Small fabrication shops weld short runs of brackets and frames in MIG. Their welders lose half the day loading fixtures. As a builder of welding cells, we want to offer these shops a two-station enclosed robotic MIG welding cell, complete with its six-axis arm and torch. One operator loads one station while the arm welds at the other. We will repair these cells for many years, so the arm is to be ours, not a sealed purchase.

The cell stands indoors among spatter, fume and passing people, and runs two shifts. It must be bolted to a plain concrete floor. A technician must be able to get in to the arm, and nobody may be shut inside with it live. Bystanders must be shielded from the arc but able to watch the work.

We are an ordinary machine builder. We do machining, sheet and frame work, welding, painting and electrical assembly, and we have regular suppliers of castings, forgings, mouldings, extrusions, printed parts, gears, glazing and drives.

| Need | Target or limit |
|---|---|
| Volume | 60 a year |
| Floor space with power source, doors shut | 5.0 × 2.5 m |
| Height with fume ducts | 4.0 m |
| Mass | 2,200 kg |
| Fixture field at each station | 900 × 500 mm |
| Load at each station | 2,230 N |
| Loading opening | at least 700 mm wide |
| Open doors in the aisle | at most 600 mm |
| Welding | 450 A continuous, 1.2 mm wire |
| Arm payload | 6 kg, flange to ISO 9409-1-40-4-M6 |
| Change of station | 3 s |
| Wire position repeats | ±0.3 mm |
| Guarding | ISO 10218-2, reach distances to ISO 13857 |
| Plant connections | 480 V three-phase, 100 A; 180 mm fume duct; 300 mm wire spools |

# The design

**Two fixed tables, one arm between them**

The floor limit is wide and shallow, and that settles the layout. A turntable with two 900 × 500 fields back to back would sweep a circle of about 1.4 m. It would also need its own drive, bearing and rotating weld return, and with one side empty it would carry 2,230 N off-centre. Two fixed tables need none of this and use the width I have. I put them side by side at the front, 900 mm either side of the middle, with the arm between and behind them.

The frame becomes 3,840 × 2,080 mm. Each bay is 1,070 wide, with an 840 pier between the bays for the controls. The tables are 15 mm steel, 1,020 × 610, with M12 threads on a 100 grid. If all 2,230 N sat midway between the four legs, each 50 × 50 × 3 beam would take 1,115 N on a 950 span: 265 N m, or about 34 MPa, and 0.5 mm of sag before the plate helps.

A single door across a bay would swing more than a metre into the aisle. Two folding leaves, 500 and 544 wide, come out only 0.48 m and leave 830 mm clear. A roller near the leading edge runs in a slotted track overhead. A single 2 mm skin would twist between hinge and roller, so I weld a 1.5 mm liner into each leaf's rims and make it a flat box.

**An arm that reaches the front corners**

The arm could hang from the roof, but then its stopping loads would go through 2.3 m posts. A short pedestal goes straight to the skid. It is a 250 × 8 square column with its top 650 above the floor, which puts the shoulder at 1,100, 250 above the tables.

The far corner of a fixture field is 1,580 mm from the waist axis. Links of 600 and 615 mm, with a 150 shoulder offset and a 100 elbow offset, carry the wrist out to 1,373. A torch with a 45° neck, held nozzle down, adds about 337. That reaches the corner with the elbow still bent.

I estimate the lower arm at 20 kg, the elbow with drives at 24, the feeder at 7, the forearm at 8 and the wrist at 5, and add the 6 kg payload. Stretched level, the holding torques are:

| Axis | Needed | Rated |
|---|---|---|
| J2 | (20×0.3 + 24×0.6 + 7×0.4 + 8×0.95 + 5×1.2 + 6×1.55) × 9.81 ≈ 450 N m | 550 |
| J3 | (8×0.35 + 5×0.62 + 6×0.95) × 9.81 ≈ 114 N m | 167 |
| J4, J5 | 6 kg at 0.34 m (0.30 ahead, 0.16 beside), plus the wrist: about 22 N m | 39, 25 |
| J6 | 6 × 9.81 × 0.16 = 9.4 N m | 12 |

J1 lifts no weight and has only inertia to turn: about 58 kg m² stretched out. Its 470 N m gives 8.1 rad/s², so it reaches 150°/s in 0.3 s, and a 102° change of station takes about 1 s.

J1 to J3 get cycloidal reducers, whose main bearings also carry the links. The wrist axes get strain wave units, which are light. J1's reducer is hollow, so the harness rises through the waist and twists there instead of wrapping round it. The price is a gear pair of 21 and 84 teeth beside it. Its 0.16 mm of backlash as hobbed shrinks through the reducer to 0.16 / 84 / 32.5 × 1,710 = 0.1 mm at the wire. J4 is hollow for the same reason. J5's motor lies in the forearm and drives by a toothed belt, which keeps the wrist narrow.

The torch sits 160 mm beside J6 so that its cable passes the forearm's covers. With it fitted, the controller must keep J5 above −60° and J6 within 140°. I accept that loss of wrist travel.

**Keeping weld current and cables out of trouble**

The feeder rides behind the elbow, close to the torch, and is live at electrode voltage. A 3 mm phenolic plate and shoulder bushes isolate it, so no weld current can return through the arm's bearings. Electrode and return cables are 120 mm²: 450 / 120 = 3.75 A/mm². The torch is rated 500 A at 100 % duty.

The welding lines run in trays along the walls, up a rear post and out on a boom, then hang in a free loop to the feeder. I estimate 2,550 mm of loop against 2,450 for the furthest pose. That margin is thin, so I will check it on the first arm, and lengthen the loop before release if it pulls. The supply comes up the outside in steel conduit and never enters the cell.

**An open door beside a moving arm**

A sheet steel barrier, 590 deep, stands between the stations. While one bay is open in automatic, a zone switch on J1 and a separate motion monitor must both agree that the arm is at the other station, 850 mm or more from the open table's front edge. Both doors must be shut while the arm crosses. The bay doors have coded switches and magnetic catches but no locks, so opening one at the wrong moment stops the arm. The stopping distance must be measured. But if J1 brakes as fast as it starts, a hand at 1.6 m/s gets 1.6 × 0.3 = 0.48 m in before the arm stands, and the fixture field begins 0.17 m behind the door. So before release each bay door needs a lock that holds until the arm has stopped or is proved to be at the other station, and the cabinet needs more safe inputs and outputs for it. A lock on the leading edge alone won't do: with the roller held, the middle hinge could still be pulled 53 mm out. The lock must grip the outer leaf near that hinge, and a place for it clear of the inner leaf's sweep is still to be worked out.

The rear service door has a magnetic lock with an escape button inside. Restarting takes a reset inside, the door locked, then a reset outside.

The guards must also keep out limbs low down. Wall rails at 400 mm would clear every cable, but would leave 283 mm open above the skid. So the lowest rails and the aprons under the tables end 18 mm above it. Behind a slot of up to 20 mm, ISO 13857 asks for 120 mm to anything that moves, and nothing moves there. With the one under the rear door these slots are 11 m long and let in make-up air through 0.2 m², nearly eight times the duct's section.

Between a shut bay door and the table, 110 mm would be open from below. A 3 mm shelf, welded on each apron, runs out under the door and ends 5 mm below it. It keeps the operator's hips 125 mm further from the table, which I accept.

**What sixty a year asks of the shapes**

No press tool pays at this volume. The frame is sawn square and rectangular tube, welded. Panels, doors, hood and brackets are laser-cut and folded, mostly in 2 mm, with the edges that hands meet broken by 0.3. Windows are routed from 3 mm tinted polycarbonate, with 7 mm holes for M5 screws so that they can grow with heat.

The five large arm pieces are sand-cast in A356. Milling them from solid would turn most of the block to chips, and welded steel links would load J2. Casting asks for draft, mostly 2°, walls of about 9 mm or more and 3 mm of stock on most machined faces. The wrist housing is turned and milled, the gears are hobbed, and three arm covers are printed in nylon powder. Motors, reducers, torch, feeder, power source, switches and ducts are bought.

**Putting it together, and getting back in**

The skid, walls, pedestal and bare doors are welded and painted as one. The pedestal's top is faced only after it is welded to its column, so the arm stands on a true plane. Windows, tables and guards go in next. The arm is built on the bench from the base outward and lowered through the open roof onto two dowels. Most of the electrical gear follows, then the hood and ducts, and the power source is set beside the cell after them. The door transoms are bolted in with 2 mm of shims a side to take up weld distortion.

For service a technician comes in by the rear door. The motors of J1 to J4 each come off with four screws, once the arm is propped. The wire spool on the door's post narrows the 740 mm doorway to 615 at shoulder height, still over the 600 that ISO 14122-2 asks of a walkway.

**Against the brief**

The model doesn't yet have the changes that I call for: its bay doors still have no locks, its rear door is still a single leaf, its windows are still too high to show the work, the cable openings in its left wall are still unclosed, and it lacks the added safe inputs and outputs and a place for the robot controller.

- Floor: met for cell and power source, 4.47 × 2.26 of 5.0 × 2.5 m, not counting the loose supply lead and plug. The robot controller is a cabinet of its own and still needs a place.
- Bolting down: 12 mm tabs under the skid reach out beside it, with 18 mm holes for anchors. The pull on these when the arm stops hard must be worked out, and the anchors chosen for the concrete, before release.
- Height: met, 3.49 of 4.0 m at the top of the left riser.
- Mass: met by estimate, 1,920 of 2,200 kg without the controller's cabinet, which must share the other 280 with the changes above; to be weighed.
- Fixture field: the tables are large enough and the far corners are in reach; torch angles at the near and rear corners, with J1 held to 30 to 70° toward the station while the other door is open, are to be tested.
- Station load: met. With all of it at the field's front edge, the front beam takes 2,230 × 505 / 410 = 2,750 N, or 84 MPa, and its S235 yields at 235.
- Opening and aisle: met at the loading bays, 830 mm for at least 700 and 480 for at most 600. The rear service door swings out 0.73 m, so it misses the 600 mm if an aisle runs behind the cell. There it must become two leaves of half the width, 0.37 m each, before release, and both must lock and come free together at the escape button. The lock on the post can't hold a joint in the middle, so its new place is still to be worked out.
- Welding: met by rating, 450 A at 100 %; heat to be tested.
- Payload and flange: met for holding on every axis, with J5 the closest at 22 of 25 N m; moves at full speed are to be tested.
- Change of station: J1 alone takes 1 s; the whole path is to be tested.
- Repeat of ±0.3 mm: to be tested.
- ISO 10218-2: missed until the bay doors lock and the cable openings below are closed; then to be validated, with stopping distances.
- ISO 13857: missed at the left wall, where the cables come in through two openings of 285 × 175 and 160 × 95 mm. Through the larger one an arm can reach toward the fixture field's edge, 720 mm away, where 850 is asked. Arc light can get out through both. Both need rigid plates that close round the cables before a cell is released, and how these divide and hold the cables is still to be worked out.
- Watching the work: missed. The windows begin 1,782 mm above the floor, over most people's eyes. The wall panels need filter windows that reach down past eye height, with a shade dark enough for watching a 450 A arc.
- Two shifts among spatter and fume: not shown; the life of reducers, belt and twisting harness is still to be worked out.
- Plant connections: met. The disconnects are fused for 30 + 60 = 90 of the 100 A, the duct is 180 mm and the spindle takes a 300 mm spool.
- Volume: the processes suit 60 a year; cost is not worked out.

design.py (build123d, millimetres) builds the pieces and their assembly, and ends with product, the parts list, where each made piece names the folder of its shop programs. Its other words: bodies: what moves as one, the first standing still; joins: how the copies of a body hold; joints: a tree, each at 0 in the pose drawn; stops: copies that meet at the end of a range; loops: pins that close a linkage; couples: gears, screws, belts and cables; cables: drawn only; order: each copy with the way it comes from, and how far; show: about six seconds of the product at work; beside: lies by the product; carries: the load of its use; yearly: how many are made in a year; spec: the ratings, loads, sizes and flows of such a product; drives: what moves each axis; tools: tool points with their payload; tolerances: datums, sizes and fits that matter, by piece. Part 1 of 7:

FILE: design.py
"""Two-station enclosed robotic MIG welding cell, with its six-axis arm and torch."""

import math
from bisect import bisect
from collections import defaultdict, namedtuple
from contextlib import contextmanager
from functools import cache
from itertools import accumulate

from build123d import *


# ---------------------------------------------------------------- frame
HALF, DEPTH, TOP = 1920, 2080, 2290  # half the width, depth and height of the frame
TAB, SKID = 12, 100  # anchor tabs, and the skid's square tube on them
DECK = TAB + SKID
DECK_T, DECK_LAP = 3, 15  # floor plates on the skid
POST, CENTRE_POST, DOOR_POST = 50, 75, 100  # square wall tube; centre posts; depth of the door posts
PIER, BAY = 420, 1490  # a bay's inner and outer edge
STEP, RETURN = 290, 1420  # the skid steps back so far at a bay, out to here
SIDE_POST, REAR_POST = 1615, 395  # middle of a side wall's post, and of the service door's posts
PANEL_LOW, PANEL_HIGH, PANEL_LAP, PANEL_RIM, SILL = 180, 1752, 20, 20, 30  # wall panels, whose lowest rails leave a slot of 18 over the skid for make-up air; height of the sills over them
KICK_Z, MID_Z, SILL_Z, HEAD_Z = PANEL_LOW - POST / 2, 1200, PANEL_HIGH + SILL / 2, TOP - POST / 2  # middles of the wall rails
LINTEL_Z = 2000  # middle of a transom's lower rail
TRANSOM_BOLTS, SHIM = (2055, 2210), 2  # transoms and aprons are a shim short of each post
SHEET, PANE = 2, 3  # 14 gauge wall sheet; welding filter
EDGE_BREAK = 0.3  # ground off the cut edges that a hand meets
APRON_Z, APRON_H, APRON_FRONT, APRON_SCREW_Y, APRON_SCREWS = 471, 682, 40, 55, (-250, 250)
SHELF_T, SHELF_RIM = 3, 40  # the shelf on an apron closes the slot between the shut door and the table
BARRIER_Z, BARRIER_H, BARRIER_DEPTH, BARRIER_SCREWS = 1165, 770, 590, (-320, 0, 320)
TABLE_X, TABLE_Y, TABLE_TOP = 900, 470, 850
TABLE_W, TABLE_D, TABLE_T, TABLE_GRID = 1020, 610, 15, 100  # depth and hole grid
LEG_X, LEG_Y = (PIER + POST / 2, RETURN - POST / 2), (STEP + POST / 2, 725)
TABLE_SCREW_X, TABLE_STAY_Z = (550, 1290), 760  # a stay ties each centre post to its table's leg
PEDESTAL, PEDESTAL_FOOT, PEDESTAL_TOP = 250, 20, 24  # column, foot plate, and top plate as faced

# ---------------------------------------------------------------- hood and ducts
EAVE_Z, RIDGE_Z, RIDGE_X, ROOF_SEAM = 2400, 2705, 600, 610
ROOF_PITCH = math.degrees(math.atan2(RIDGE_Z - EAVE_Z, HALF - RIDGE_X))
ROOF_RUN = math.hypot(RIDGE_Z - EAVE_Z, HALF - RIDGE_X)
HOOD_FOOT_X = (200, 585, 1325, 1705)  # screws into the head rails
HOOD_TOP_X, HOOD_SLOPE_S, HOOD_SCREW_DROP = (20, 285, 550), (30, 280, 560, 840, 1120), 20
DUCT, DUCT_X, DUCT_Y, DUCT_Z, DUCT_LEAN, COLLAR_Z = 180, 1170, 750, 3275, 10, 2730

# ---------------------------------------------------------------- doors
DOOR_Z, DOOR_H, DOOR_T = 1390, 1140, 25
OUTER_LEAF, INNER_LEAF, FOLLOWER_IN = 500, 544, 20
HINGE_OFF, HINGE_OUT, HINGE_Y = 4.5, 5, 25  # a hinge's pin lies so far from the edge and the face of its leaf
DOOR_ANGLE = {-1: 54, 1: 79}
DOOR_MOST = 82  # against the end of the track
HANDLE_AT, HANDLE_SLANT, HANDLE_SPAN = (250, 1245), 25, 140
TRACK_T, ROLLER, FOLLOWER_HOLE = 10, 16, 6.3
DOOR_PIN_D, DOOR_PIN_L, DOOR_PIN_UP = 16, 40, 20  # at the foot of the leading edge; it enters the centre post as the door shuts
DOOR_PIN_HOLE, DOOR_PIN_Y = 32, 49.5  # the hole is close on the pin's outer side, and leaves it room to swing inward
LINER_T, LINER_END, DRIVER_HOLE = 1.5, 60, 14  # a leaf's second skin, and what it leaves open at each end for the fittings
SERVICE_Z, SERVICE_H = 1180, 2100

# ---------------------------------------------------------------- controls
BUTTON_Z, BUTTON_PITCH, BUTTON_HOLE = 1550, 65, 22.5
BUTTON_SCREWS, BUTTON_SCREW_XS = (1150, 1600), (-22, 22)
TOWER_Z, TOWER_D, TOWER_LAMP, TOWER_OUT = 1995, 70, 64, 50
TOWER_SCREWS, TOWER_CABLE_Z, GROMMET_HOLE, GLAND_HOLE = (1930, 1965), 1895, 20, 20.3
CABINET_Y, CABINET_Z, CABINET_W, CABINET_H, CABINET_D, CABINET_LID = 665, 1940, 510, 610, 160, 25
PENDANT_X, PENDANT_Z = -1705, 1428
STATION_X, STATION_ZS, STATION_H, STATION_SCREWS, STATION_LEAD_Z = 520, (1330, 1560), 110, (-35, 35), 1440  # stop and reset beside the service door, inside and outside

# ---------------------------------------------------------------- cable ways
TRAY_W, TRAY_H, TRAY_Z, TRAY_X = 90, 50, 295, (-1740, 470)  # on both sides of the tables' rear legs
WALL_TRAY_L, SIDE_TRAY_AT, REAR_TRAY_AT = 1020, (-1780, 1280), (-1110, 1940)  # on the deck, along the left and the rear wall
BOOM_L, BOOM_CLEATS, POST_CLEATS, COLUMN_CLEAT_Z = 450, (220, 410), (520, 1000, 1500, 2000), 480  # the welding lines hang from a boom on the service door's left post
LINE_BUNDLE, ARM_BUNDLE, WIRE_GUIDE, WIRE_CLEAT_Z = 34, 40, 12, 1950  # across the welding lines, the arm's two cables, and the wire's conduit, which is held over the spool and on the boom
BASE_BUNDLE, LOOM_BUNDLE = 24, 18  # the clamps on the arm's harness, which is taped where they grip it: 15 leads in the base, 9 from the turret on
HANG_Z = 1180  # the bottom of the loop in which the welding lines hang behind the arm
CLEAT_GAP, CLEAT_SCREWS = 9, (-22, 22)
MAINS_PIPE, MAINS_WALL, MAINS_OFF, MAINS_R, MAINS_STEP = 50, 2, 60, 125, 100  # the supply's steel conduit, so far off the walls; its bends, and the straight between them
MAINS_LEAD, MAINS_FOOT, MAINS_CLAMPS = 33, 430, (600, 1300)

# ---------------------------------------------------------------- arm
ARM_Y, ARM_Z = DEPTH / 2, 650  # the foot, in the middle of the cell
SHOULDER_X, SHOULDER_Z, LOWER_ARM, ELBOW_UP, FOREARM, WRIST = 150, 450, 600, 100, 615, 100
POSE = (-30, -15, 30, 0, 70, 0)
RANGES = ((-170, 170), (-90, 160), (-245, 70), (-190, 190), (-140, 140), (-360, 360))
STOCK, DRAFT, CAST_WALL = 3, 2, 9  # machining stock, draft and wall of the castings
FOOT, FOOT_T, FOOT_BOLTS, FOOT_DOWEL = 350, 22, 300, (10, 24)
BASE_R, BASE_TOP, BASE_DECK, BOX_BACK, BOX_HALF, BOX_TOP = 134, 170, 150, -228, 85, 153
J1_SEAT, J1_ROOF, TURRET_SKIRT, TURRET_CHIN, TURRET_DECK, J1_GEAR_Z = 212, 276, 182, 205, 295, 250
J2_SEAT, J2_MOTOR_Y, J2_BARREL = -55, 10, 122
ARM_INNER, ARM_OUTER, ARM_FLOOR, PILOT = -101, -185, -125, 4  # faces of the lower arm; depth of a register
J3_SEAT, J3_MOTOR_Y, J3_BARREL = -60, 10, 78
J4_SEAT, J4_BACK, J4_ROOM, J4_BARREL = 150, 88, 103, 58
FOREARM_FOOT, FOREARM_FLANGE, FOREARM_BOLTS = -425, 120, 72  # from the wrist centre
FORK_GAP, FORK_THROAT, FORK_R, BELT_SIDE, CABLE_SIDE = 39, -120, 54, -60, 52
J5_SEAT, J5_OUTPUT, J6_SEAT, J6_MOTOR_X, WRIST_FLAT, WRIST_BACK = -49, -34, 74, 48, 36, -30
STOP_SCREW = 12  # holds the dog that J3's stop pin meets
# J1 to J3 stop on sleeved pins of 42CrMo4, which bear 780 N m without a set; a blow of 19 kN asks 440.
PIN_D, PIN_SEAT, PIN_COLLAR, PIN_BOSS, SLEEVE_D, SLEEVE_H, LUG_HALF = 22, 40, (30, 4), 52, 36, 34, 13
J1_STOP_R, J2_STOP_R, J3_STOP_R, J3_PIN_R, J2_DOG, J2_BUFFERS = 200, 140, 90, 94, -30, (146, 224)
J1_MODULE, J1_TEETH, J4_MODULE, J4_TEETH, BACKLASH = 2, (21, 84), 1, (46, 69), 0.08  # backlash in modules, as hobbed: the teeth grow in the quench
J1_OFFSET, J4_OFFSET = J1_MODULE * sum(J1_TEETH) / 2, J4_MODULE * sum(J4_TEETH) / 2
BELT_PITCH, BELT_TEETH, BELT_W, PULLEY_TEETH, PULLEY_Y = 3, 140, 9, (24, 36), -64
SENSOR, TORCH_OFFSET, MOUNT_T = 55, 160, 20  # shock sensor's length; torch axis from the J6 axis, so that its cable passes the forearm's covers by 60; its mounting arm
NECK_D, NECK_RUN, NECK_R, NECK_BEND, NECK_END = 20, 80, 80, 45, 50

# Servo motors: flange square, body length, spigot, bolt circle, screw, flange, shaft, its length, key, pulse coder, height of the spigot.
Motor = namedtuple("Motor", "side length spigot pcd screw flange shaft reach key coder pilot", defaults=[3])
MOTOR_130 = Motor(130, 165, 110, 145, 8, 14, 22, 47, 6, 42, 5)
MOTOR_90 = Motor(90, 135, 80, 100, 6, 10, 14, 32, 5, 36, 4)
MOTOR_60 = Motor(60, 115, 50, 70, 5, 8, 14, 30, 5, 28, 4)
MOTOR_FLAT = Motor(60, 70, 50, 70, 4, 8, 8, 23, 3, 18)
MOTOR_40 = Motor(40, 85, 30, 46, 4, 5, 8, 25, 3, 18)

# Reducers: flange, its thickness, bolt circle, screws; body and its depth behind the flange;
# output face's height and diameter, its bolt circle and screws; bore for the input, and how far up that goes.
Reducer = namedtuple("Reducer", "flange thick pcd count screw body depth out face out_pcd out_count out_screw bore bore_top")
J1_UNIT = Reducer(222, 22, 203, 8, 10, 182, 28, 46, 150, 118, 8, 10, 77, 47)
J2_UNIT = Reducer(222, 18, 206, 12, 8, 190, 30, 50, 150, 110, 8, 10, 39, 32)
J3_UNIT = Reducer(145, 15, 132, 8, 6, 118, 20, 45, 96, 68, 6, 8, 29, 27)
J4_UNIT = Reducer(112, 9, 101, 12, 4, 88, 26, 22, 74, 56, 8, 5, 36, 23)
J5_UNIT = Reducer(90, 8, 81, 8, 4, 70, 6, 23, 50, 34, 6, 4, 21, 12)
J6_UNIT = Reducer(70, 7, 62, 8, 3, 53, 14, 14, 42, 33, 8, 3, 19, 3)
DOWEL = {J1_UNIT: (8, 20), J2_UNIT: (8, 20), J3_UNIT: (6, 16), J4_UNIT: (4, 12), J5_UNIT: (4, 12)}  # one clocks the case, and one the output
RATIOS = (32.54, 153, 121, 50, 50, 50)

PITCH = {3: 0.5, 4: 0.7, 5: 0.8, 6: 1, 8: 1.25, 10: 1.5, 12: 1.75, 14: 1, 16: 2, 20: 1.5, 50: 1.5}  # ISO metric; M14, M20 and M50 are fine
CLEAR = {3: 3.4, 4: 4.5, 5: 5.5, 6: 6.6, 8: 9, 10: 11, 12: 13.5, 16: 17.5}  # ISO 273
CAP_HEAD = {3: 5.5, 4: 7, 5: 8.5, 6: 10, 8: 13, 10: 16, 12: 18, 16: 24}  # ISO 4762
TAPPING, TAPPING_PILOT = 4.8, 3.8  # sheet metal screws
RIVET_NUT = {5: (7, 9, 11, 5.5), 6: (9, 11, 13, 6.5)}  # for the tubes' thin walls: hole, countersunk head, length as set, and of its thread
CORD, GROOVE_W, GROOVE_H = 2, 2.7, 1.5  # O-rings, squeezed by a quarter
SLIP, WIDE_SLIP, PRESS = 0.03, 0.08, 0.07  # taken off a spigot, and off one over 100 across; added to a pressed one

# ================================================================ ways of building
UP = {"+X": (1, 0, 0), "-X": (-1, 0, 0), "+Y": (0, 1, 0), "-Y": (0, -1, 0), "+Z": (0, 0, 1), "-Z": (0, 0, -1)}
ABOVE = (Align.CENTER, Align.CENTER, Align.MIN)
ORIGIN = (0, 0, 0)


def sin(angle):
    return math.sin(math.radians(angle))


def cos(angle):
    return math.cos(math.radians(angle))


def tan(angle):
    return math.tan(math.radians(angle))


def facing(at, up):
    """The plane through a point that looks toward "+X", "-Z" and so on."""
    return Plane(at, (0, 1, 0) if up[1] == "X" else (1, 0, 0), UP[up])


def grid(at, up, xs, ys):
    return [tuple(facing(at, up).from_local_coords((x, y))) for x in xs for y in ys]


def ring(at, up, pcd, count, start=None):
    """A bolt circle; its holes straddle the axes unless a start is given."""
    angles = [(180 / count if start is None else start) + 360 * k / count for k in range(count)]
    return [tuple(facing(at, up).from_local_coords((pcd / 2 * cos(a), pcd / 2 * sin(a)))) for a in angles]


def both(size):
    return (-size / 2, size / 2)


def rectangle(w, h, r=0):
    return [(-w / 2, -h / 2, r), (w / 2, -h / 2, r), (w / 2, h / 2, r), (-w / 2, h / 2, r)]


def outline(corners, plane=Plane.XY):
    """A sketch through corners (x, y) or (x, y, radius); a single number is a circle's diameter."""
    with BuildSketch(plane) as sketch:
        if isinstance(corners, (int, float)):
            Circle(corners / 2)
        else:
            Polygon(*[c[:2] for c in corners], align=None)
            for x, y, r in [c for c in corners if len(c) > 2 and c[2]]:
                fillet(sketch.vertices().sort_by_distance((x, y, 0))[0], r)
    return sketch.sketch


def block(x, y, z, r=0, edge=0):
    """A block between (from, to) on each axis, with upright corners of radius r and a rounded top edge."""
    with BuildPart() as part:
        corners = [(x[0], y[0], r), (x[1], y[0], r), (x[1], y[1], r), (x[0], y[1], r)]
        extrude(outline(corners, Plane.XY.offset(z[0])), z[1] - z[0], dir=(0, 0, 1))
        if edge:
            fillet(part.edges().group_by(Axis.Z)[-1], edge)
    return part.part


def rod(at, up, d, length):
    return Solid.make_cylinder(d / 2, length, facing(at, up))


def spun(profile, axis="Z"):
    """A body of revolution through (diameter, place along the axis), with a radius as a third size."""
    plane = Plane.XZ if axis == "Z" else Plane(ORIGIN, (0, 1, 0), (0, 0, -1))
    with BuildPart() as part:
        revolve(outline([(p[0] / 2, *p[1:]) for p in profile], plane), Axis.Z if axis == "Z" else Axis.X)
    return part.part


# A machined feature: its kind, the middles of its mouths, the side that it is cut from, its size and depth,
# and the diameter that is already open. "at" of a face lies on the finished face, and depth is its stock.
Cut = namedtuple("Cut", "kind at up size depth cored", defaults=[0])
LEAD_IN = 0.5


def cutter(cut):
    """What a feature takes away, with its mouth on z = 0."""
    d, deep = cut.size, cut.depth
    if cut.kind == "face" and cut.cored:
        return spun([(cut.cored, 0), (d, 0), (d, deep + 2), (cut.cored, deep + 2)])
    if cut.kind == "face":
        return block(both(d[0]), both(d[1]), (0, deep + 2))
    if cut.kind == "slot":
        return block(both(d[0]), both(d[1]), (-deep, 0), min(d) / 2 - 0.01)
    if isinstance(d, tuple):
        return block(both(d[0]), both(d[1]), (-deep, 0), d[2])
    if cut.kind == "spot":
        return spun([(0, 1), (d, 1), (d, -deep), (0, -deep - d / 2 / tan(70))])
    if cut.kind == "pin hole":
        core = round(d - 0.2, 1)
        return spun([(0, 0), (d, 0), (d, -deep), (core, -deep), (core, -deep - 1), (0, -deep - 1 - core / 2 / tan(70))])
    if cut.kind == "seat":
        return spun([(0, 0), (d + 2 * LEAD_IN, 0), (d, -LEAD_IN), (d, -deep), (0, -deep)])
    if cut.kind == "tap":
        core, drilled = d - PITCH[d], deep + 3 * PITCH[d]
        return spun([(0, 0), (d, 0), (d, -deep), (core, -deep), (core, -drilled), (0, -drilled - core / 2 / tan(70))])
    if cut.kind == "countersink":
        return spun([(0, 0), (2.24 * d + 0.3, 0), (CLEAR[d], -(2.24 * d + 0.3 - CLEAR[d]) / 2), (CLEAR[d], -deep), (0, -deep)])
    if cut.kind == "rivet nut":
        hole, head = RIVET_NUT[d][:2]
        return spun([(0, 0), (head, 0), (hole, (hole - head) / 2), (hole, -deep), (0, -deep)])
    return rod(ORIGIN, "-Z", d, deep)


def machine(cuts):
    """Cuts the features into the part that is being built."""
    for cut in cuts:
        tool = cutter(cut)
        add([facing(at, cut.up).location * tool for at in cut.at], mode=Mode.SUBTRACT)


def zero_mark(at, up):
    return Cut("spot", [at], up, 3, 1.5)


# A length of square tube about its middle, along X or Z, with its mitres and holes.
Tube = namedtuple("Tube", "w h wall length axis mitres cuts", defaults=["X", (0, 0), ()])


def tube(size):
    with BuildPart() as part:
        with BuildSketch(Plane.YZ if size.axis == "X" else Plane.XY):
            RectangleRounded(size.w, size.h, 1.5 * size.wall)
            RectangleRounded(size.w - 2 * size.wall, size.h - 2 * size.wall, 0.5 * size.wall, mode=Mode.SUBTRACT)
        extrude(amount=size.length / 2 + size.w * any(size.mitres), both=True)
        if any(size.mitres):
            for end, mitre in zip((-1, 1), size.mitres):
                split(bisect_by=Plane((end * size.length / 2, 0, 0), z_dir=(end, -end * tan(mitre), 0)), keep=Keep.BOTTOM)
        machine(size.cuts)
    return part.part


# Sheet metal: thickness, outside corners (anticlockwise), holes (x, y, d) or windows (x, y, w, h, r), the flanges
# that fold up from its edges (by the edge's number), what is machined afterwards, and the cut edges that are broken
# (number, z of the face; where the edge has a flange, its free edge). The bend radius is one thickness.
Sheet = namedtuple("Sheet", "t corners holes flanges cuts broken", defaults=[(), {}, (), ()])
# A flange: outside height, holes (along the edge, up from the corner, d), angle, how far it stops short of
# the ends of its edge, and how far its sides reach on to close a box's corners.
Flange = namedtuple("Flange", "height holes angle short wing", defaults=[(), 90, (1, 1), 0])


def setback(size, flange):
    return round(2 * size.t * tan(flange.angle / 2), 3)


def web(size):
    """The corners of the face that stays flat: each folded edge lies back by its bend."""
    if not size.flanges:
        return size.corners
    points, corners = [Vector(*c[:2]) for c in size.corners], []
    back = [setback(size, size.flanges[k]) if k in size.flanges else 0 for k in range(len(points))]
    for k, p in enumerate(points):
        a, b = (p - points[k - 1]).normalized(), (points[(k + 1) % len(points)] - p).normalized()
        q = p + (b * back[k - 1] - a * back[k]) / a.cross(b).Z
        corners.append((q.X, q.Y, *size.corners[k][2:]))
    return corners


def leg(size, k):
    """Flange k: where its bend begins, the edge's direction, and its straight part's corners and holes from there."""
    flange, corners = size.flanges[k], web(size)
    a, b = Vector(*corners[k][:2]), Vector(*corners[(k + 1) % len(corners)][:2])
    way, u0, u1 = (b - a).normalized(), flange.short[0], (b - a).length - flange.short[1]
    high, wing, lead = flange.height - setback(size, flange), flange.wing, (a - Vector(*size.corners[k][:2])).dot((b - a).normalized())
    points = [(u0, 0), (u0, 1), (u0 - wing, 1), (u0 - wing, high), (u1 + wing, high), (u1 + wing, 1), (u1, 1), (u1, 0)] if wing else [(u0, 0), (u0, high), (u1, high), (u1, 0)]
    return a, way, points, [(u - lead, v - setback(size, flange), *d) for u, v, *d in flange.holes]


def pierced(corners, holes, plane=Plane.XY):
    with BuildSketch(plane) as sketch:
        add(outline(corners))
        for x, y, *d in holes:
            with Locations((x, y)):
                if len(d) == 1:
                    Circle(d[0] / 2, mode=Mode.SUBTRACT)
                elif 2 * d[2] == d[1]:
                    SlotOverall(d[0], d[1], mode=Mode.SUBTRACT)
                else:
                    RectangleRounded(*d, mode=Mode.SUBTRACT)
    return sketch.sketch


def breaks(edges, *faces):
    return [(k, z) for k in edges for z in faces]


def broken_edges(size):
    """The ends of each broken edge, and the normals of the cut and of the sheet's face that meet in it."""
    corners, edges = [Vector(*c[:2]) for c in web(size)], []
    for k, z in size.broken:
        a, b = corners[k], corners[(k + 1) % len(corners)]
        way, lift, face = (b - a).normalized(), Vector(0, 0, z), Vector(0, 0, 1 if z else -1)
        cut = way.cross(Vector(0, 0, 1))
        if k in size.flanges:
            points, pivot = leg(size, k)[2], Vector(0, 0, 2 * size.t)
            high = max(v for u, v in points)
            fold = lambda vector: vector.rotate(Axis(ORIGIN, -way), size.flanges[k].angle)
            edges.append((*(a + pivot + fold(way * u + cut * v + lift - pivot) for u, v in points if v == high), fold(cut), fold(face)))
        else:
            edges.append((a + lift, b + lift, cut, face))
    return edges


def sheet(size):
    t = size.t
    with BuildPart() as part:
        extrude(pierced(web(size), size.holes), t, dir=(0, 0, 1))
        for k, flange in size.flanges.items():
            a, way, points, holes = leg(size, k)
            edge = Plane(a, way, (0, 0, -1))
            line = Axis(a + Vector(0, 0, 2 * t), -way)
            u0, u1 = points[0][0], points[-1][0]
            revolve(outline([(u0, 0), (u1, 0), (u1, t), (u0, t)], Plane(a, way, edge.y_dir)), line, flange.angle)
            out = Vector(0, 0, 1).rotate(Axis(ORIGIN, -way), flange.angle)
            extrude(pierced(points[::-1], holes, edge).rotate(line, flange.angle), t, dir=out)
        if size.broken:
            chamfer([part.edges().sort_by_distance((a + b) / 2)[0] for a, b, *normals in broken_edges(size)], EDGE_BREAK)
        machine(size.cuts)
    return part.part


WING = 2.7  # a tray's rims reach on so far, and all but meet at their inner edges
CORNER_FLAT = 2 * SHEET + 1 - WING + EDGE_BREAK  # from a tray's corner to where its broken edges end


def tray(w, h, depth, holes=(), rims={}, cuts=()):
    """A sheet with all four edges turned up; rims holds the holes of edge 0 (-y), 1 (+x), 2 (+y) and 3 (-x)."""
    return Sheet(SHEET, rectangle(w, h), holes, {k: Flange(depth, rims.get(k, ()), wing=WING) for k in range(4)}, cuts, breaks(range(4), 0))


# A turned piece: its outside and its bore as (diameter, place), both from the lower end up, and what is cut afterwards.
Round = namedtuple("Round", "outside bore cuts axis", defaults=[(), (), "Z"])


def turned(size):
    bore = list(size.bore) or [(0, size.outside[0][1]), (0, size.outside[-1][1])]
    with BuildPart() as part:
        add(spun(list(size.outside) + bore[::-1], size.axis))
        machine(size.cuts)
    return part.part


def tooth_gaps(module, teeth, low, high):
    """The gaps of an involute spur gear of 20 degrees, with a tooth on +x."""
    pitch_r = module * teeth / 2
    base_r, root_r, out_r = pitch_r * cos(20), pitch_r - 1.25 * module, pitch_r + 1.2 * module
    involute = lambda r: math.sqrt((r / base_r) ** 2 - 1) - math.acos(base_r / r)
    half = lambda r: math.pi / 2 / teeth + BACKLASH * module / 4 / pitch_r - involute(pitch_r) + involute(max(r, base_r))
    first = max(base_r, root_r)
    radii = [first + (out_r - first) * (k / 4) ** 1.5 for k in range(5)]
    with BuildPart() as gaps:
        with BuildSketch(Plane.XY.offset(low)):
            with BuildSketch(mode=Mode.PRIVATE) as gap:
                with BuildLine():
                    left, right = ([(r * math.cos(half(r)), s * r * math.sin(half(r))) for r in radii] for s in (1, -1))
                    roots = [(root_r * math.cos(half(first)), s * root_r * math.sin(half(first))) for s in (1, -1)]
                    Spline(*left)
                    Spline(*right)
                    Line(left[-1], right[-1])
                    Polyline(*([left[0], *roots, right[0]] if root_r < base_r else [left[0], right[0]]))
                make_face()
            with PolarLocations(0, teeth, start_angle=180 / teeth):
                add(gap.sketch)
        extrude(amount=high - low, dir=(0, 0, 1))
    return gaps.part


def drafted(corners, plane, up, down=0, edge=0, draft=DRAFT):
    """A cast form that narrows by the draft both ways from its parting plane, with rounded ends."""
    with BuildPart() as part:
        for way, high in ((1, up), (-1, down)):
            if high:
                face = outline(corners, plane).face()
                face = face if face.normal_at().dot(plane.z_dir) * way > 0 else -face
                extrude(face, high, taper=draft)
        if edge:
            levels = part.edges().group_by(Axis(plane.origin, plane.z_dir))
            fillet([e for level, high in ((levels[-1], up), (levels[0], down)) if high for e in level], edge)
    return part.part


def cone(at, up, d, length):
    """A round boss with draft, d across where it starts."""
    return Solid.make_cone(d / 2, d / 2 - length * tan(DRAFT), length, facing(at, up))


def section(x, y0, y1, z0, z1, n, mid, slope):
    """A link's outline across X at x. n: 2 an ellipse, 6 nearly square. Both halves lean in from mid by the draft."""
    y, half, edges = (y0 + y1) / 2, (y1 - y0) / 2, []
    for high in (z1 - mid, z0 - mid):
        lean = min(slope * abs(high), 0.6 * half)
        turns = [k * math.pi / 400 for k in range(401)]
        rise = [abs(math.sin(t)) ** (2 / n) if 0 < k < 400 else 0 for k, t in enumerate(turns)]
        fine = [Vector(x, y + (half - lean * r) * math.copysign(abs(math.cos(t)) ** (2 / n), math.cos(t)), mid + high * r) for t, r in zip(turns, rise)]
        run = [0, *accumulate((b - a).length for a, b in zip(fine, fine[1:]))]
        spots = [(bisect(run, s := run[-1] * k / 12) - 1, s) for k in range(1, 12)]
        points = [fine[0], *(fine[i] + (fine[i + 1] - fine[i]) * ((s - run[i]) / (run[i + 1] - run[i])) for i, s in spots), fine[-1]]
        ways = [Vector(0, -lean, way * high).normalized() * (run[-1] / 12) for way in (1, -1)]
        edges.append(Edge.make_spline(points, ways, parameters=list(range(13)), scale=False))
    return Wire(edges)


def barrel_end(row, depth):
    """Rows that close a link's end as a barrel about its joint."""
    x, y0, y1, z0, z1, n, mid = row
    y, rows = (y0 + y1) / 2, []
    for f in (0.12, 0.2, 0.3, 0.4, 0.5, 0.6, 0.7, 0.8, 0.87, 0.93, 0.97, 0.99, 1):
        fz = 1 - (1 - f) ** 4 * 1.3
        rows.append((x + depth * (1 - math.sqrt(1 - f * f)), y + (y0 - y) * f, y + (y1 - y) * f, mid + (z0 - mid) * fz, mid + (z1 - mid) * fz, n, mid))
    return rows


def even(rows):
    """Rows at even steps, on curves that pass through the given ones and never overshoot them."""
    steps = [math.hypot(b[0] - a[0], max(abs(v - u) for u, v in zip(a[1:5], b[1:5]))) for a, b in zip(rows, rows[1:])]
    rates = [[(v - u) / h for u, v in zip(a, b)] for a, b, h in zip(rows, rows[1:], steps)]
    slopes = [rates[0], *([2 * p * q / (p + q) if p * q > 0 else 0 for p, q in zip(a, b)] for a, b in zip(rates, rates[1:])), rates[-1]]
    out, count = [], min(max(round(sum(steps) / 15), 12), 40)
    for i in range(count):
        s, k = i * sum(steps) / (count - 1), 0
        while k < len(steps) - 1 and s > steps[k]:
            s, k = s - steps[k], k + 1
        t, h = s / steps[k], steps[k]
        out.append([(1 + 2 * t) * (1 - t) ** 2 * a + t * (1 - t) ** 2 * h * p + t * t * (3 - 2 * t) * b + t * t * (t - 1) * h * q for a, b, p, q in zip(rows[k], rows[k + 1], slopes[k], slopes[k + 1])])
    return out


def link(rows, at, wall=0, ends=None):
    """A flowing cast link along X through rows (x, y0, y1, z0, z1, n, parting); with a wall, the room inside it."""
    if wall:
        rows = [(r[0], r[1] + wall, r[2] - wall, r[3] + wall, r[4] - wall, *r[5:]) for r in rows]
    if ends:
        first, last = (rows[0][0] + wall, *rows[0][1:]), (rows[-1][0] - wall, *rows[-1][1:])
        rows = barrel_end(first, ends[0] - wall) + list(rows[1:-1]) + barrel_end(last, wall - ends[1])[::-1]
    rows = even(rows)
    near = [(rows[max(k - 1, 0)], rows[min(k + 1, len(rows) - 1)]) for k in range(len(rows))]
    steep = [min(math.hypot(1, max(abs(b[1] - a[1]), abs(b[2] - a[2])) / (b[0] - a[0])), 4) for a, b in near]
    return Solid.make_loft([at * section(*r, tan(DRAFT) * s) for r, s in zip(rows, steep)])

# ================================================================ skid, posts and rails
def skid(length, start=0, end=0):
    return Tube(SKID, SKID, 4, length, mitres=(start, end))


def rail(length, pane=(), hood=(), cuts=(), high=POST):
    """A wall rail with +y inward: rivet nuts for a window on its inner face, and for the hood on top."""
    nuts = [Cut("rivet nut", [(x, POST / 2, 0) for x in pane], "+Y", 5, 3), Cut("rivet nut", [(x, 0, POST / 2) for x in hood], "+Z", 5, 3)]
    return Tube(POST, high, 3, length, cuts=[cut for cut in nuts if cut.at] + list(cuts))


def upright(w, h, low, high, cuts=()):
    """A post between two heights; its holes are given by their height above the floor."""
    return Tube(w, h, 3, high - low, "Z", cuts=[cut._replace(at=[(x, y, z - (low + high) / 2) for x, y, z in cut.at]) for cut in cuts])


INSIDE, CORE = HALF - POST, PIER - CENTRE_POST  # inner face of the side walls, and of the centre posts
SIDE_SKID = skid(DEPTH - SKID, 45, -45)


@cache
def make_side_skid():
    return tube(SIDE_SKID)


REAR_SKID = skid(2 * HALF - SKID, 45, -45)


@cache
def make_rear_skid():
    return tube(REAR_SKID)


PIER_SKID = skid(HALF - RETURN - SKID, 45, -45)


@cache
def make_pier_skid():
    return tube(PIER_SKID)


RETURN_SKID = skid(STEP, -45, -45)


@cache
def make_return_skid():
    return tube(RETURN_SKID)


BAY_SKID = skid(RETURN + SKID / 2 - PIER, 0, 45)


@cache
def make_bay_skid():
    return tube(BAY_SKID)


CENTRE_SKID = skid(2 * PIER - SKID, 45, -45)


@cache
def make_centre_skid():
    return tube(CENTRE_SKID)


LONG_SKID = skid(DEPTH - 1.5 * SKID, 45)


@cache
def make_long_skid():
    return tube(LONG_SKID)


TABLE_SKID = skid(HALF - SKID - PIER)


@cache
def make_table_skid():
    return tube(TABLE_SKID)


PEDESTAL_SKID = skid(2 * (PIER - SKID))


@cache
def make_pedestal_skid():
    return tube(PEDESTAL_SKID)


ANCHOR_TAB = Sheet(TAB, rectangle(190, 180, 4), [(-35, -62, 18)])


@cache
def make_anchor_tab():
    return sheet(ANCHOR_TAB)


SKID_PAD = Sheet(TAB, rectangle(SKID - 10, SKID - 10, 4))


@cache
def make_skid_pad():
    return sheet(SKID_PAD)


DECK_X, DECK_FRONT, DECK_BACK, NOOK_X = (PIER - DECK_LAP, HALF - SKID + DECK_LAP), SKID - DECK_LAP, DEPTH - SKID + DECK_LAP, RETURN + SKID - DECK_LAP
BAY_DECK_Y, CENTRE_DECK_X, PEDESTAL_PLAN = (STEP + SKID - DECK_LAP, LEG_Y[1] - SKID / 2 + DECK_LAP), PIER - SKID + DECK_LAP, (500, 360)
BAY_DECK = Sheet(DECK_T, [(DECK_X[0], BAY_DECK_Y[0]), (NOOK_X, BAY_DECK_Y[0]), (NOOK_X, DOOR_POST + 2), (BAY + POST + 2, DOOR_POST + 2), (BAY + POST + 2, DECK_FRONT), (DECK_X[1], DECK_FRONT), (DECK_X[1], BAY_DECK_Y[1]), (DECK_X[0], BAY_DECK_Y[1])],
                 broken=breaks(range(8), 0, DECK_T))


@cache
def make_bay_deck():
    return sheet(BAY_DECK)


SIDE_DECK_Y = (LEG_Y[1] + SKID / 2 - DECK_LAP, DECK_BACK)
SIDE_DECK = Sheet(DECK_T, rectangle(DECK_X[1] - DECK_X[0], SIDE_DECK_Y[1] - SIDE_DECK_Y[0], 5), broken=breaks(range(4), DECK_T))


@cache
def make_side_deck():
    return sheet(SIDE_DECK)


CENTRE_DECK_L = ARM_Y - PEDESTAL_PLAN[1] / 2 - 5 - DECK_FRONT
CENTRE_DECK = Sheet(DECK_T, rectangle(2 * CENTRE_DECK_X, CENTRE_DECK_L, 5), broken=breaks(range(4), DECK_T))


@cache
def make_centre_deck():
    return sheet(CENTRE_DECK)


PIER_SPAN, LONG_SPAN, SHORT_SPAN = INSIDE - BAY - POST, SIDE_POST - 1.5 * POST, DEPTH - SIDE_POST - 1.5 * POST
REAR_SPAN, SERVICE_SPAN, BAY_SPAN = INSIDE - REAR_POST - POST / 2, 2 * REAR_POST - POST, BAY - PIER
BAY_FIT = BAY_SPAN - 2 * SHIM
PIER_X, BAY_X, REAR_X = INSIDE - PIER_SPAN / 2, (BAY + PIER) / 2, INSIDE - REAR_SPAN / 2
LONG_Y, SHORT_Y = POST + LONG_SPAN / 2, DEPTH - POST - SHORT_SPAN / 2
PIER_HOLES, CENTRE_HOLES, BAY_HOLES, LONG_HOLES, SHORT_HOLES, REAR_HOLES = both(240), both(560), (-480, 0, 480), (-700, 0, 700), both(300), (-660, 0, 660)
CABINET_FEET, CABINET_LOW = both(410), -270
PIER_RAIL = rail(PIER_SPAN)


@cache
def make_pier_rail():
    return tube(PIER_RAIL)


PIER_SILL = rail(PIER_SPAN, PIER_HOLES, high=SILL)


@cache
def make_pier_sill():
    return tube(PIER_SILL)


PIER_HEAD = rail(PIER_SPAN, PIER_HOLES, [HOOD_FOOT_X[3] - PIER_X])


@cache
def make_pier_head():
    return tube(PIER_HEAD)


CENTRE_RAIL = rail(2 * CORE)


@cache
def make_centre_rail():
    return tube(CENTRE_RAIL)


CENTRE_SILL = rail(2 * CORE, CENTRE_HOLES, high=SILL)


@cache
def make_centre_sill():
    return tube(CENTRE_SILL)


CENTRE_HEAD = rail(2 * CORE, CENTRE_HOLES, both(2 * HOOD_FOOT_X[0]))


@cache
def make_centre_head():
    return tube(CENTRE_HEAD)


LONG_RAIL = rail(LONG_SPAN)


@cache
def make_long_rail():
    return tube(LONG_RAIL)


LONG_SILL = rail(LONG_SPAN, LONG_HOLES, high=SILL)


@cache
def make_long_sill():
    return tube(LONG_SILL)


LONG_HEAD = rail(LONG_SPAN, LONG_HOLES)


@cache
def make_long_head():
    return tube(LONG_HEAD)


CABINET_HEAD = rail(LONG_SPAN, LONG_HOLES, cuts=[Cut("rivet nut", [(LONG_Y - CABINET_Y + x, -POST / 2, 0) for x in CABINET_FEET], "-Y", 6, 3)])


@cache
def make_cabinet_head():
    return tube(CABINET_HEAD)


SHORT_RAIL = rail(SHORT_SPAN)


@cache
def make_short_rail():
    return tube(SHORT_RAIL)


SHORT_SILL = rail(SHORT_SPAN, SHORT_HOLES, high=SILL)


@cache
def make_short_sill():
    return tube(SHORT_SILL)


SHORT_HEAD = rail(SHORT_SPAN, SHORT_HOLES)


@cache
def make_short_head():
    return tube(SHORT_HEAD)


REAR_RAIL = rail(REAR_SPAN)


@cache
def make_rear_rail():
    return tube(REAR_RAIL)


REAR_SILL = rail(REAR_SPAN, REAR_HOLES, high=SILL)


@cache
def make_rear_sill():
    return tube(REAR_SILL)


REAR_HEAD = rail(REAR_SPAN, REAR_HOLES, [s * (x - REAR_X) for x in HOOD_FOOT_X[2:] for s in (-1, 1)])


@cache
def make_rear_head():
    return tube(REAR_HEAD)


SERVICE_HEAD = rail(SERVICE_SPAN, hood=both(2 * HOOD_FOOT_X[0]))


@cache
def make_service_head():
    return tube(SERVICE_HEAD)


TRANSOM_SILL = rail(BAY_FIT, BAY_HOLES)


@cache
def make_transom_sill():
    return tube(TRANSOM_SILL)


TRANSOM_HEAD = rail(BAY_FIT, BAY_HOLES, [x - BAY_X for x in HOOD_FOOT_X[1:3]])


@cache
def make_transom_head():
    return tube(TRANSOM_HEAD)


TRANSOM_STILE = upright(POST, POST, LINTEL_Z + POST / 2, TOP - POST, [Cut("drill", [(POST / 2, 0, z) for z in TRANSOM_BOLTS], "+X", 7, POST)])


@cache
def make_transom_stile():
    return tube(TRANSOM_STILE)


WALL_POST = upright(POST, POST, DECK, TOP)


@cache
def make_wall_post():
    return tube(WALL_POST)


WINDOW_JAMB = upright(SILL, POST, PANEL_HIGH + SILL, TOP - POST)


@cache
def make_window_jamb():
    return tube(WINDOW_JAMB)


BARRIER_STUD = upright(POST - PANEL_RIM, POST - PANEL_RIM, PANEL_LOW, PANEL_HIGH, [Cut("rivet nut", [(0, (POST - PANEL_RIM) / 2, BARRIER_Z + z) for z in BARRIER_SCREWS], "+Y", 6, 3)])


@cache
def make_barrier_stud():
    return tube(BARRIER_STUD)


# The lead for the guard lock and the service stations goes up inside one post, over the doorway in the head, and down the other.
LATCH_Z, LATCH_SCREWS, SPOOL_Z, SPOOL_SCREWS, LOCK_LEAD_Z = 1150, both(70), 1550, both(110), 250
LATCH_POST = upright(POST, POST, DECK, TOP, [
    Cut("rivet nut", [(0, -POST / 2, LATCH_Z + z) for z in LATCH_SCREWS] + [(0, -POST / 2, WIRE_CLEAT_Z + z) for z in CLEAT_SCREWS], "-Y", 5, 3), Cut("rivet nut", [(0, -POST / 2, SPOOL_Z + z) for z in SPOOL_SCREWS], "-Y", 6, 3),
    Cut("drill", [(-POST / 2, 0, HEAD_Z)], "-X", GROMMET_HOLE, 3), Cut("drill", [(POST / 2, 0, STATION_ZS[0])], "+X", GROMMET_HOLE, 3)])


@cache
def make_latch_post():
    return tube(LATCH_POST)


BOOM_POST = upright(POST, POST, DECK, TOP, [
    Cut("rivet nut", [(0, -POST / 2, z + s) for z in POST_CLEATS for s in CLEAT_SCREWS], "-Y", 5, 3),
    Cut("drill", [(POST / 2, 0, HEAD_Z)], "+X", GROMMET_HOLE, 3), Cut("drill", [(-POST / 2, 0, LOCK_LEAD_Z)], "-X", GROMMET_HOLE, 3)])


@cache
def make_boom_post():
    return tube(BOOM_POST)


WIRE_CLEAT_X = BOOM_CLEATS[1] - 70
LINE_BOOM = rail(BOOM_L, cuts=[Cut("rivet nut", [(x + s - BOOM_L / 2, 0, -POST / 2) for x in BOOM_CLEATS for s in CLEAT_SCREWS], "-Z", 5, 3),
                               Cut("rivet nut", [(WIRE_CLEAT_X + s - BOOM_L / 2, POST / 2, 0) for s in CLEAT_SCREWS], "+Y", 5, 3)])


@cache
def make_line_boom():
    return tube(LINE_BOOM)


BUTTON_ZS, POST_CABLE_Z = [BUTTON_Z - k * BUTTON_PITCH for k in range(6)], 300


def bay_nuts(x, y0, up):
    """Rivet nuts for the transom and the apron in a post's face toward the bay; y0 is the post's middle."""
    return Cut("rivet nut", [(x, POST / 2 - y0, z) for z in TRANSOM_BOLTS] + [(x, APRON_SCREW_Y - y0, APRON_Z + z) for z in APRON_SCREWS], up, 6, 3)


def centre_post(side):
    half = CENTRE_POST / 2
    return upright(CENTRE_POST, CENTRE_POST, DECK, TOP, [
        bay_nuts(side * half, half, "+X" if side > 0 else "-X"),
        Cut("drill", [(side * half, DOOR_PIN_Y - half, DOOR_Z - DOOR_H / 2 + DOOR_PIN_UP)], "+X" if side > 0 else "-X", DOOR_PIN_HOLE, 3),
        Cut("drill", [(0, -half, z) for z in BUTTON_ZS], "-Y", 42, 3),
        Cut("rivet nut", [(x, -half, z) for z in BUTTON_SCREWS for x in BUTTON_SCREW_XS] + [(0, -half, z) for z in TOWER_SCREWS], "-Y", 5, 3),
        Cut("drill", [(0, -half, TOWER_CABLE_Z)], "-Y", GROMMET_HOLE, 3),
        Cut("drill", [(0, half, z) for z in (POST_CABLE_Z, TOWER_Z)], "+Y", GROMMET_HOLE, 3)])


def door_post(side):
    return upright(POST, DOOR_POST, DECK, TOP, [bay_nuts(-side * POST / 2, DOOR_POST / 2, "-X" if side > 0 else "+X")])


LEFT_CENTRE_POST = centre_post(-1)


@cache
def make_left_centre_post():
    return tube(LEFT_CENTRE_POST)


RIGHT_CENTRE_POST = centre_post(1)


@cache
def make_right_centre_post():
    return tube(RIGHT_CENTRE_POST)


LEFT_DOOR_POST = door_post(-1)


@cache
def make_left_door_post():
    return tube(LEFT_DOOR_POST)


RIGHT_DOOR_POST = door_post(1)


@cache
def make_right_door_post():
    return tube(RIGHT_DOOR_POST)


# ================================================================ tables and pedestal
TABLE_UNDER, FRAME_X = TABLE_TOP - TABLE_T, sum(LEG_X) / 2
FRONT_LEG = upright(POST, POST, DECK, TABLE_UNDER - POST, [Cut("rivet nut", [(0, -POST / 2, APRON_Z + z) for z in APRON_SCREWS], "-Y", 6, 3)])


@cache
def make_front_leg():
    return tube(FRONT_LEG)


REAR_LEG = upright(POST, POST, DECK, TABLE_UNDER - POST)


@cache
def make_rear_leg():
    return tube(REAR_LEG)


TABLE_BEAM = rail(RETURN - PIER, cuts=[Cut("rivet nut", [(x - FRAME_X, 0, POST / 2) for x in TABLE_SCREW_X], "+Z", 6, 3)])


@cache
def make_table_beam():
    return tube(TABLE_BEAM)


TABLE_TIE = rail(LEG_Y[1] - LEG_Y[0] - POST)


@cache
def make_table_tie():
    return tube(TABLE_TIE)


TABLE_STAY = rail(STEP + POST - CENTRE_POST)


@cache
def make_table_stay():
    return tube(TABLE_STAY)


def trough(length):
    """An open cable tray, with pairs of holes for ties."""
    count = round(length / 300)
    ties = [(length * ((k + 0.5) / count - 0.5), y, 8) for k in range(count) for y in both(TRAY_W - 30)]
    return Sheet(SHEET, rectangle(length, TRAY_W), ties, {k: Flange(TRAY_H) for k in (0, 2)}, broken=breaks(range(4), 0, SHEET))


TRAY_L = (TRAY_X[1] - TRAY_X[0]) / 2  # two lengths to a run
CABLE_TRAY = trough(TRAY_L)


@cache
def make_cable_tray():
    return sheet(CABLE_TRAY)


WALL_TRAY = trough(WALL_TRAY_L)


@cache
def make_wall_tray():
    return sheet(WALL_TRAY)


TABLE_SCREWS = [(x - TABLE_X, y - TABLE_Y, TABLE_T) for x in TABLE_SCREW_X for y in LEG_Y]
EARTH_AT = (0, TABLE_D / 2 - 20, TABLE_T)
FIXTURE_DOWEL, FIXTURE_DOWELS = (10, 24), [(x, 50) for x in both(400)]


def table_top(side):
    fixture_grid = grid((0, 0, TABLE_T), "+Z", [TABLE_GRID * k for k in range(-4, 5)], [TABLE_GRID * k for k in range(-2, 3)])
    return Sheet(TABLE_T, rectangle(TABLE_W, TABLE_D, 6), broken=breaks(range(4), 0, TABLE_T), cuts=[
        Cut("thread", fixture_grid + [EARTH_AT], "+Z", 12, TABLE_T), Cut("countersink", [(side * x, y, z) for x, y, z in TABLE_SCREWS], "+Z", 6, TABLE_T),
        Cut("ream", [(x, y, TABLE_T) for x, y in FIXTURE_DOWELS], "+Z", FIXTURE_DOWEL[0] + SLIP, TABLE_T)])


LEFT_TABLE = table_top(-1)


@cache
def make_left_table():
    return sheet(LEFT_TABLE)


RIGHT_TABLE = table_top(1)


@cache
def make_right_table():
    return sheet(RIGHT_TABLE)


FIXTURE_T, FIXTURE_BOLTS, FENCE_Y, FENCE_SCREWS, CLAMP_AT, CLAMP_SCREWS = 12, (both(400), both(200)), 60, both(200), (both(220), -85), (both(36), (-14, 6))
WORK_L, WORK_W, WORK_T, WORK_WEB = 280, 70, 6, 25

FENCE_DOWEL, FENCE_DOWELS, END_STOP = (6, 20), both(260), (-(WORK_L + FIXTURE_DOWEL[0]) / 2, FENCE_Y - 50)  # the work lies against the fence and the end stop's pin
FIXTURE_PLATE = Sheet(FIXTURE_T, rectangle(450, 250, 10), [(x, y, CLEAR[12]) for x in FIXTURE_BOLTS[0] for y in FIXTURE_BOLTS[1]], broken=breaks(range(4), FIXTURE_T), cuts=[
    Cut("thread", [(x, FENCE_Y, FIXTURE_T) for x in FENCE_SCREWS] + [at for x in CLAMP_AT[0] for at in grid((x, CLAMP_AT[1], FIXTURE_T), "+Z", *CLAMP_SCREWS)], "+Z", 6, FIXTURE_T),
    Cut("ream", [(x, y, FIXTURE_T) for x, y in [*FIXTURE_DOWELS, END_STOP]], "+Z", FIXTURE_DOWEL[0], FIXTURE_T),
    Cut("ream", [(x, FENCE_Y, FIXTURE_T) for x in FENCE_DOWELS], "+Z", FENCE_DOWEL[0], FIXTURE_T)])


@cache
def make_fixture_plate():
    return sheet(FIXTURE_PLATE)


FIXTURE_FENCE = Sheet(FIXTURE_T, rectangle(300, 30, 3), cuts=[Cut("drill", [(x, 0, FIXTURE_T) for x in FENCE_SCREWS], "+Z", CLEAR[6], FIXTURE_T),
    Cut("ream", [(x, 0, FIXTURE_T) for x in FENCE_DOWELS], "+Z", FENCE_DOWEL[0] + SLIP, FIXTURE_T)])


@cache
def make_fixture_fence():
    return sheet(FIXTURE_FENCE)


COLUMN_ENDS = (DECK + PEDESTAL_FOOT, ARM_Z - PEDESTAL_TOP)
PEDESTAL_COLUMN = Tube(PEDESTAL, PEDESTAL, 8, COLUMN_ENDS[1] - COLUMN_ENDS[0], "Z", cuts=[
    Cut("thread", [(-PEDESTAL / 2, y, COLUMN_CLEAT_Z - sum(COLUMN_ENDS) / 2) for y in CLEAT_SCREWS], "-X", 5, 8)])


@cache
def make_pedestal_column():
    return tube(PEDESTAL_COLUMN)


PEDESTAL_BASE = Sheet(PEDESTAL_FOOT, rectangle(*PEDESTAL_PLAN, 15), [(0, 0, 60)], broken=breaks(range(4), 0, PEDESTAL_FOOT))


@cache
def make_pedestal_base():
    return sheet(PEDESTAL_BASE)


# Faced, tapped and reamed once it is welded to the column; its middle, under the hollow of the foot, stays as rolled and has the holes that hold it meanwhile.
PEDESTAL_CLAMPS = grid((0, 0, PEDESTAL_TOP + 1), "+Z", both(100), both(100))
HARNESS_WINDOW = (0, 30, 80, 150, 25)  # the arm's harness hangs through it into the column
PEDESTAL_PLATE = Sheet(PEDESTAL_TOP + 1, rectangle(380, 380, 25), [HARNESS_WINDOW], cuts=[
    Cut("drill", PEDESTAL_CLAMPS, "+Z", CLEAR[6], PEDESTAL_TOP + 1), Cut("face", [(0, 0, PEDESTAL_TOP)], "+Z", 518, 1, 200),
    Cut("thread", grid((0, 0, PEDESTAL_TOP), "+Z", both(FOOT_BOLTS), both(FOOT_BOLTS)), "+Z", 16, PEDESTAL_TOP),
    Cut("ream", [(x, 0, PEDESTAL_TOP) for x in both(FOOT_BOLTS)], "+Z", FOOT_DOWEL[0], PEDESTAL_TOP)])


@cache
def make_pedestal_plate():
    return sheet(PEDESTAL_PLATE)


# ================================================================ panels, guards and windows
PANEL_H, PANEL_Z = PANEL_HIGH - PANEL_LOW, (PANEL_LOW + PANEL_HIGH) / 2
# What hangs on the left wall: its middle (y, z) and its screws from there, toward the front and up.
WALL = {"Wireway": ((1315, 1582), [(x, 0) for x in both(400)]),
        "Operator box": ((243, 1472), [(x, y) for x in both(140) for y in both(216)]),
        "Outlet box": ((72, 1668), [(0, y) for y in both(60)]),
        "Robot disconnect": ((1180, 1260), [(x, y) for x in both(140) for y in both(300)]),
        "Welder disconnect": ((1450, 1260), [(x, y) for x in both(140) for y in both(300)]),
        "Junction box": ((1060, 865), [(0, y) for y in both(80)])}
CHANNEL_AT, CHANNEL_SCREWS = (655, 780), both(560)
HOOK_Z, HOOK_SCREWS = PENDANT_Z + 158, both(30)
OUTLET_Y, OUTLET_Z, OUTLET_BUSH = WALL["Outlet box"][0][0] + 8, WALL["Outlet box"][0][1], 16  # its lead goes through the wall
(MAINS_Y, MAINS_Z), WIREWAY_L, EARTH_OFF = WALL["Wireway"][0], 500, 65  # so does the frame's earth wire, by a gland in the wireway's back
MAINS_X = 2 * MAINS_R + MAINS_STEP - HALF - SHEET - MAINS_OFF  # where the supply's conduit comes down the rear wall
WALL_HOLES = [(y - LONG_Y - dx, z + dy - PANEL_Z, CLEAR[6]) for (y, z), screws in WALL.values() for dx, dy in screws] + [(CABINET_Y - LONG_Y + x, CABINET_Z + CABINET_LOW - PANEL_Z, CLEAR[6]) for x in CABINET_FEET] + [(CHANNEL_AT[0] - LONG_Y, CHANNEL_AT[1] + z - PANEL_Z, TAPPING_PILOT) for z in CHANNEL_SCREWS]


def panel(span, holes=(), lap=PANEL_LAP):
    """It laps the posts, and its rims turn in between the kick rail and the sill."""
    return Sheet(SHEET, rectangle(span + 2 * lap, PANEL_H), holes, {k: Flange(PANEL_RIM, short=(lap + 2, lap + 2)) for k in (0, 2)}, broken=breaks((1, 3), 0))


PIER_PANEL = panel(PIER_SPAN)


@cache
def make_pier_panel():
    return sheet(PIER_PANEL)


PENDANT_PANEL = panel(PIER_SPAN, [(x - PENDANT_X - PIER_X, HOOK_Z + 26 - PANEL_Z, TAPPING_PILOT) for x in HOOK_SCREWS])


@cache
def make_pendant_panel():
    return sheet(PENDANT_PANEL)


CENTRE_PANEL = panel(2 * CORE, lap=6)


@cache
def make_centre_panel():
    return sheet(CENTRE_PANEL)


SIDE_PANEL = panel(LONG_SPAN)


@cache
def make_side_panel():
    return sheet(SIDE_PANEL)


CABLE_WINDOWS = (((697, 322), (285, 175)), ((1340, 242), (160, 95)))  # middle (y, z) and size: for the controls and weld returns, and for the welding lines
CONTROL_PANEL = panel(LONG_SPAN, [*WALL_HOLES, (OUTLET_Y - LONG_Y, OUTLET_Z - PANEL_Z, OUTLET_BUSH + 1), (MAINS_Y - EARTH_OFF - LONG_Y, MAINS_Z - PANEL_Z, GLAND_HOLE + 1),
                                  *((y - LONG_Y, z - PANEL_Z, w, h, 10) for (y, z), (w, h) in CABLE_WINDOWS)])


@cache
def make_control_panel():
    return sheet(CONTROL_PANEL)


SHORT_PANEL = panel(SHORT_SPAN)


@cache
def make_short_panel():
    return sheet(SHORT_PANEL)


REAR_PANEL = panel(REAR_SPAN, [(MAINS_X + REAR_X, z - PANEL_Z, CLEAR[6]) for z in MAINS_CLAMPS])


@cache
def make_rear_panel():
    return sheet(REAR_PANEL)


STATION_PANEL = panel(REAR_SPAN, [*((STATION_X - REAR_X, z + y - PANEL_Z, CLEAR[6]) for z in STATION_ZS for y in STATION_SCREWS), (STATION_X - REAR_X, STATION_LEAD_Z - PANEL_Z, GROMMET_HOLE)])


@cache
def make_station_panel():
    return sheet(STATION_PANEL)
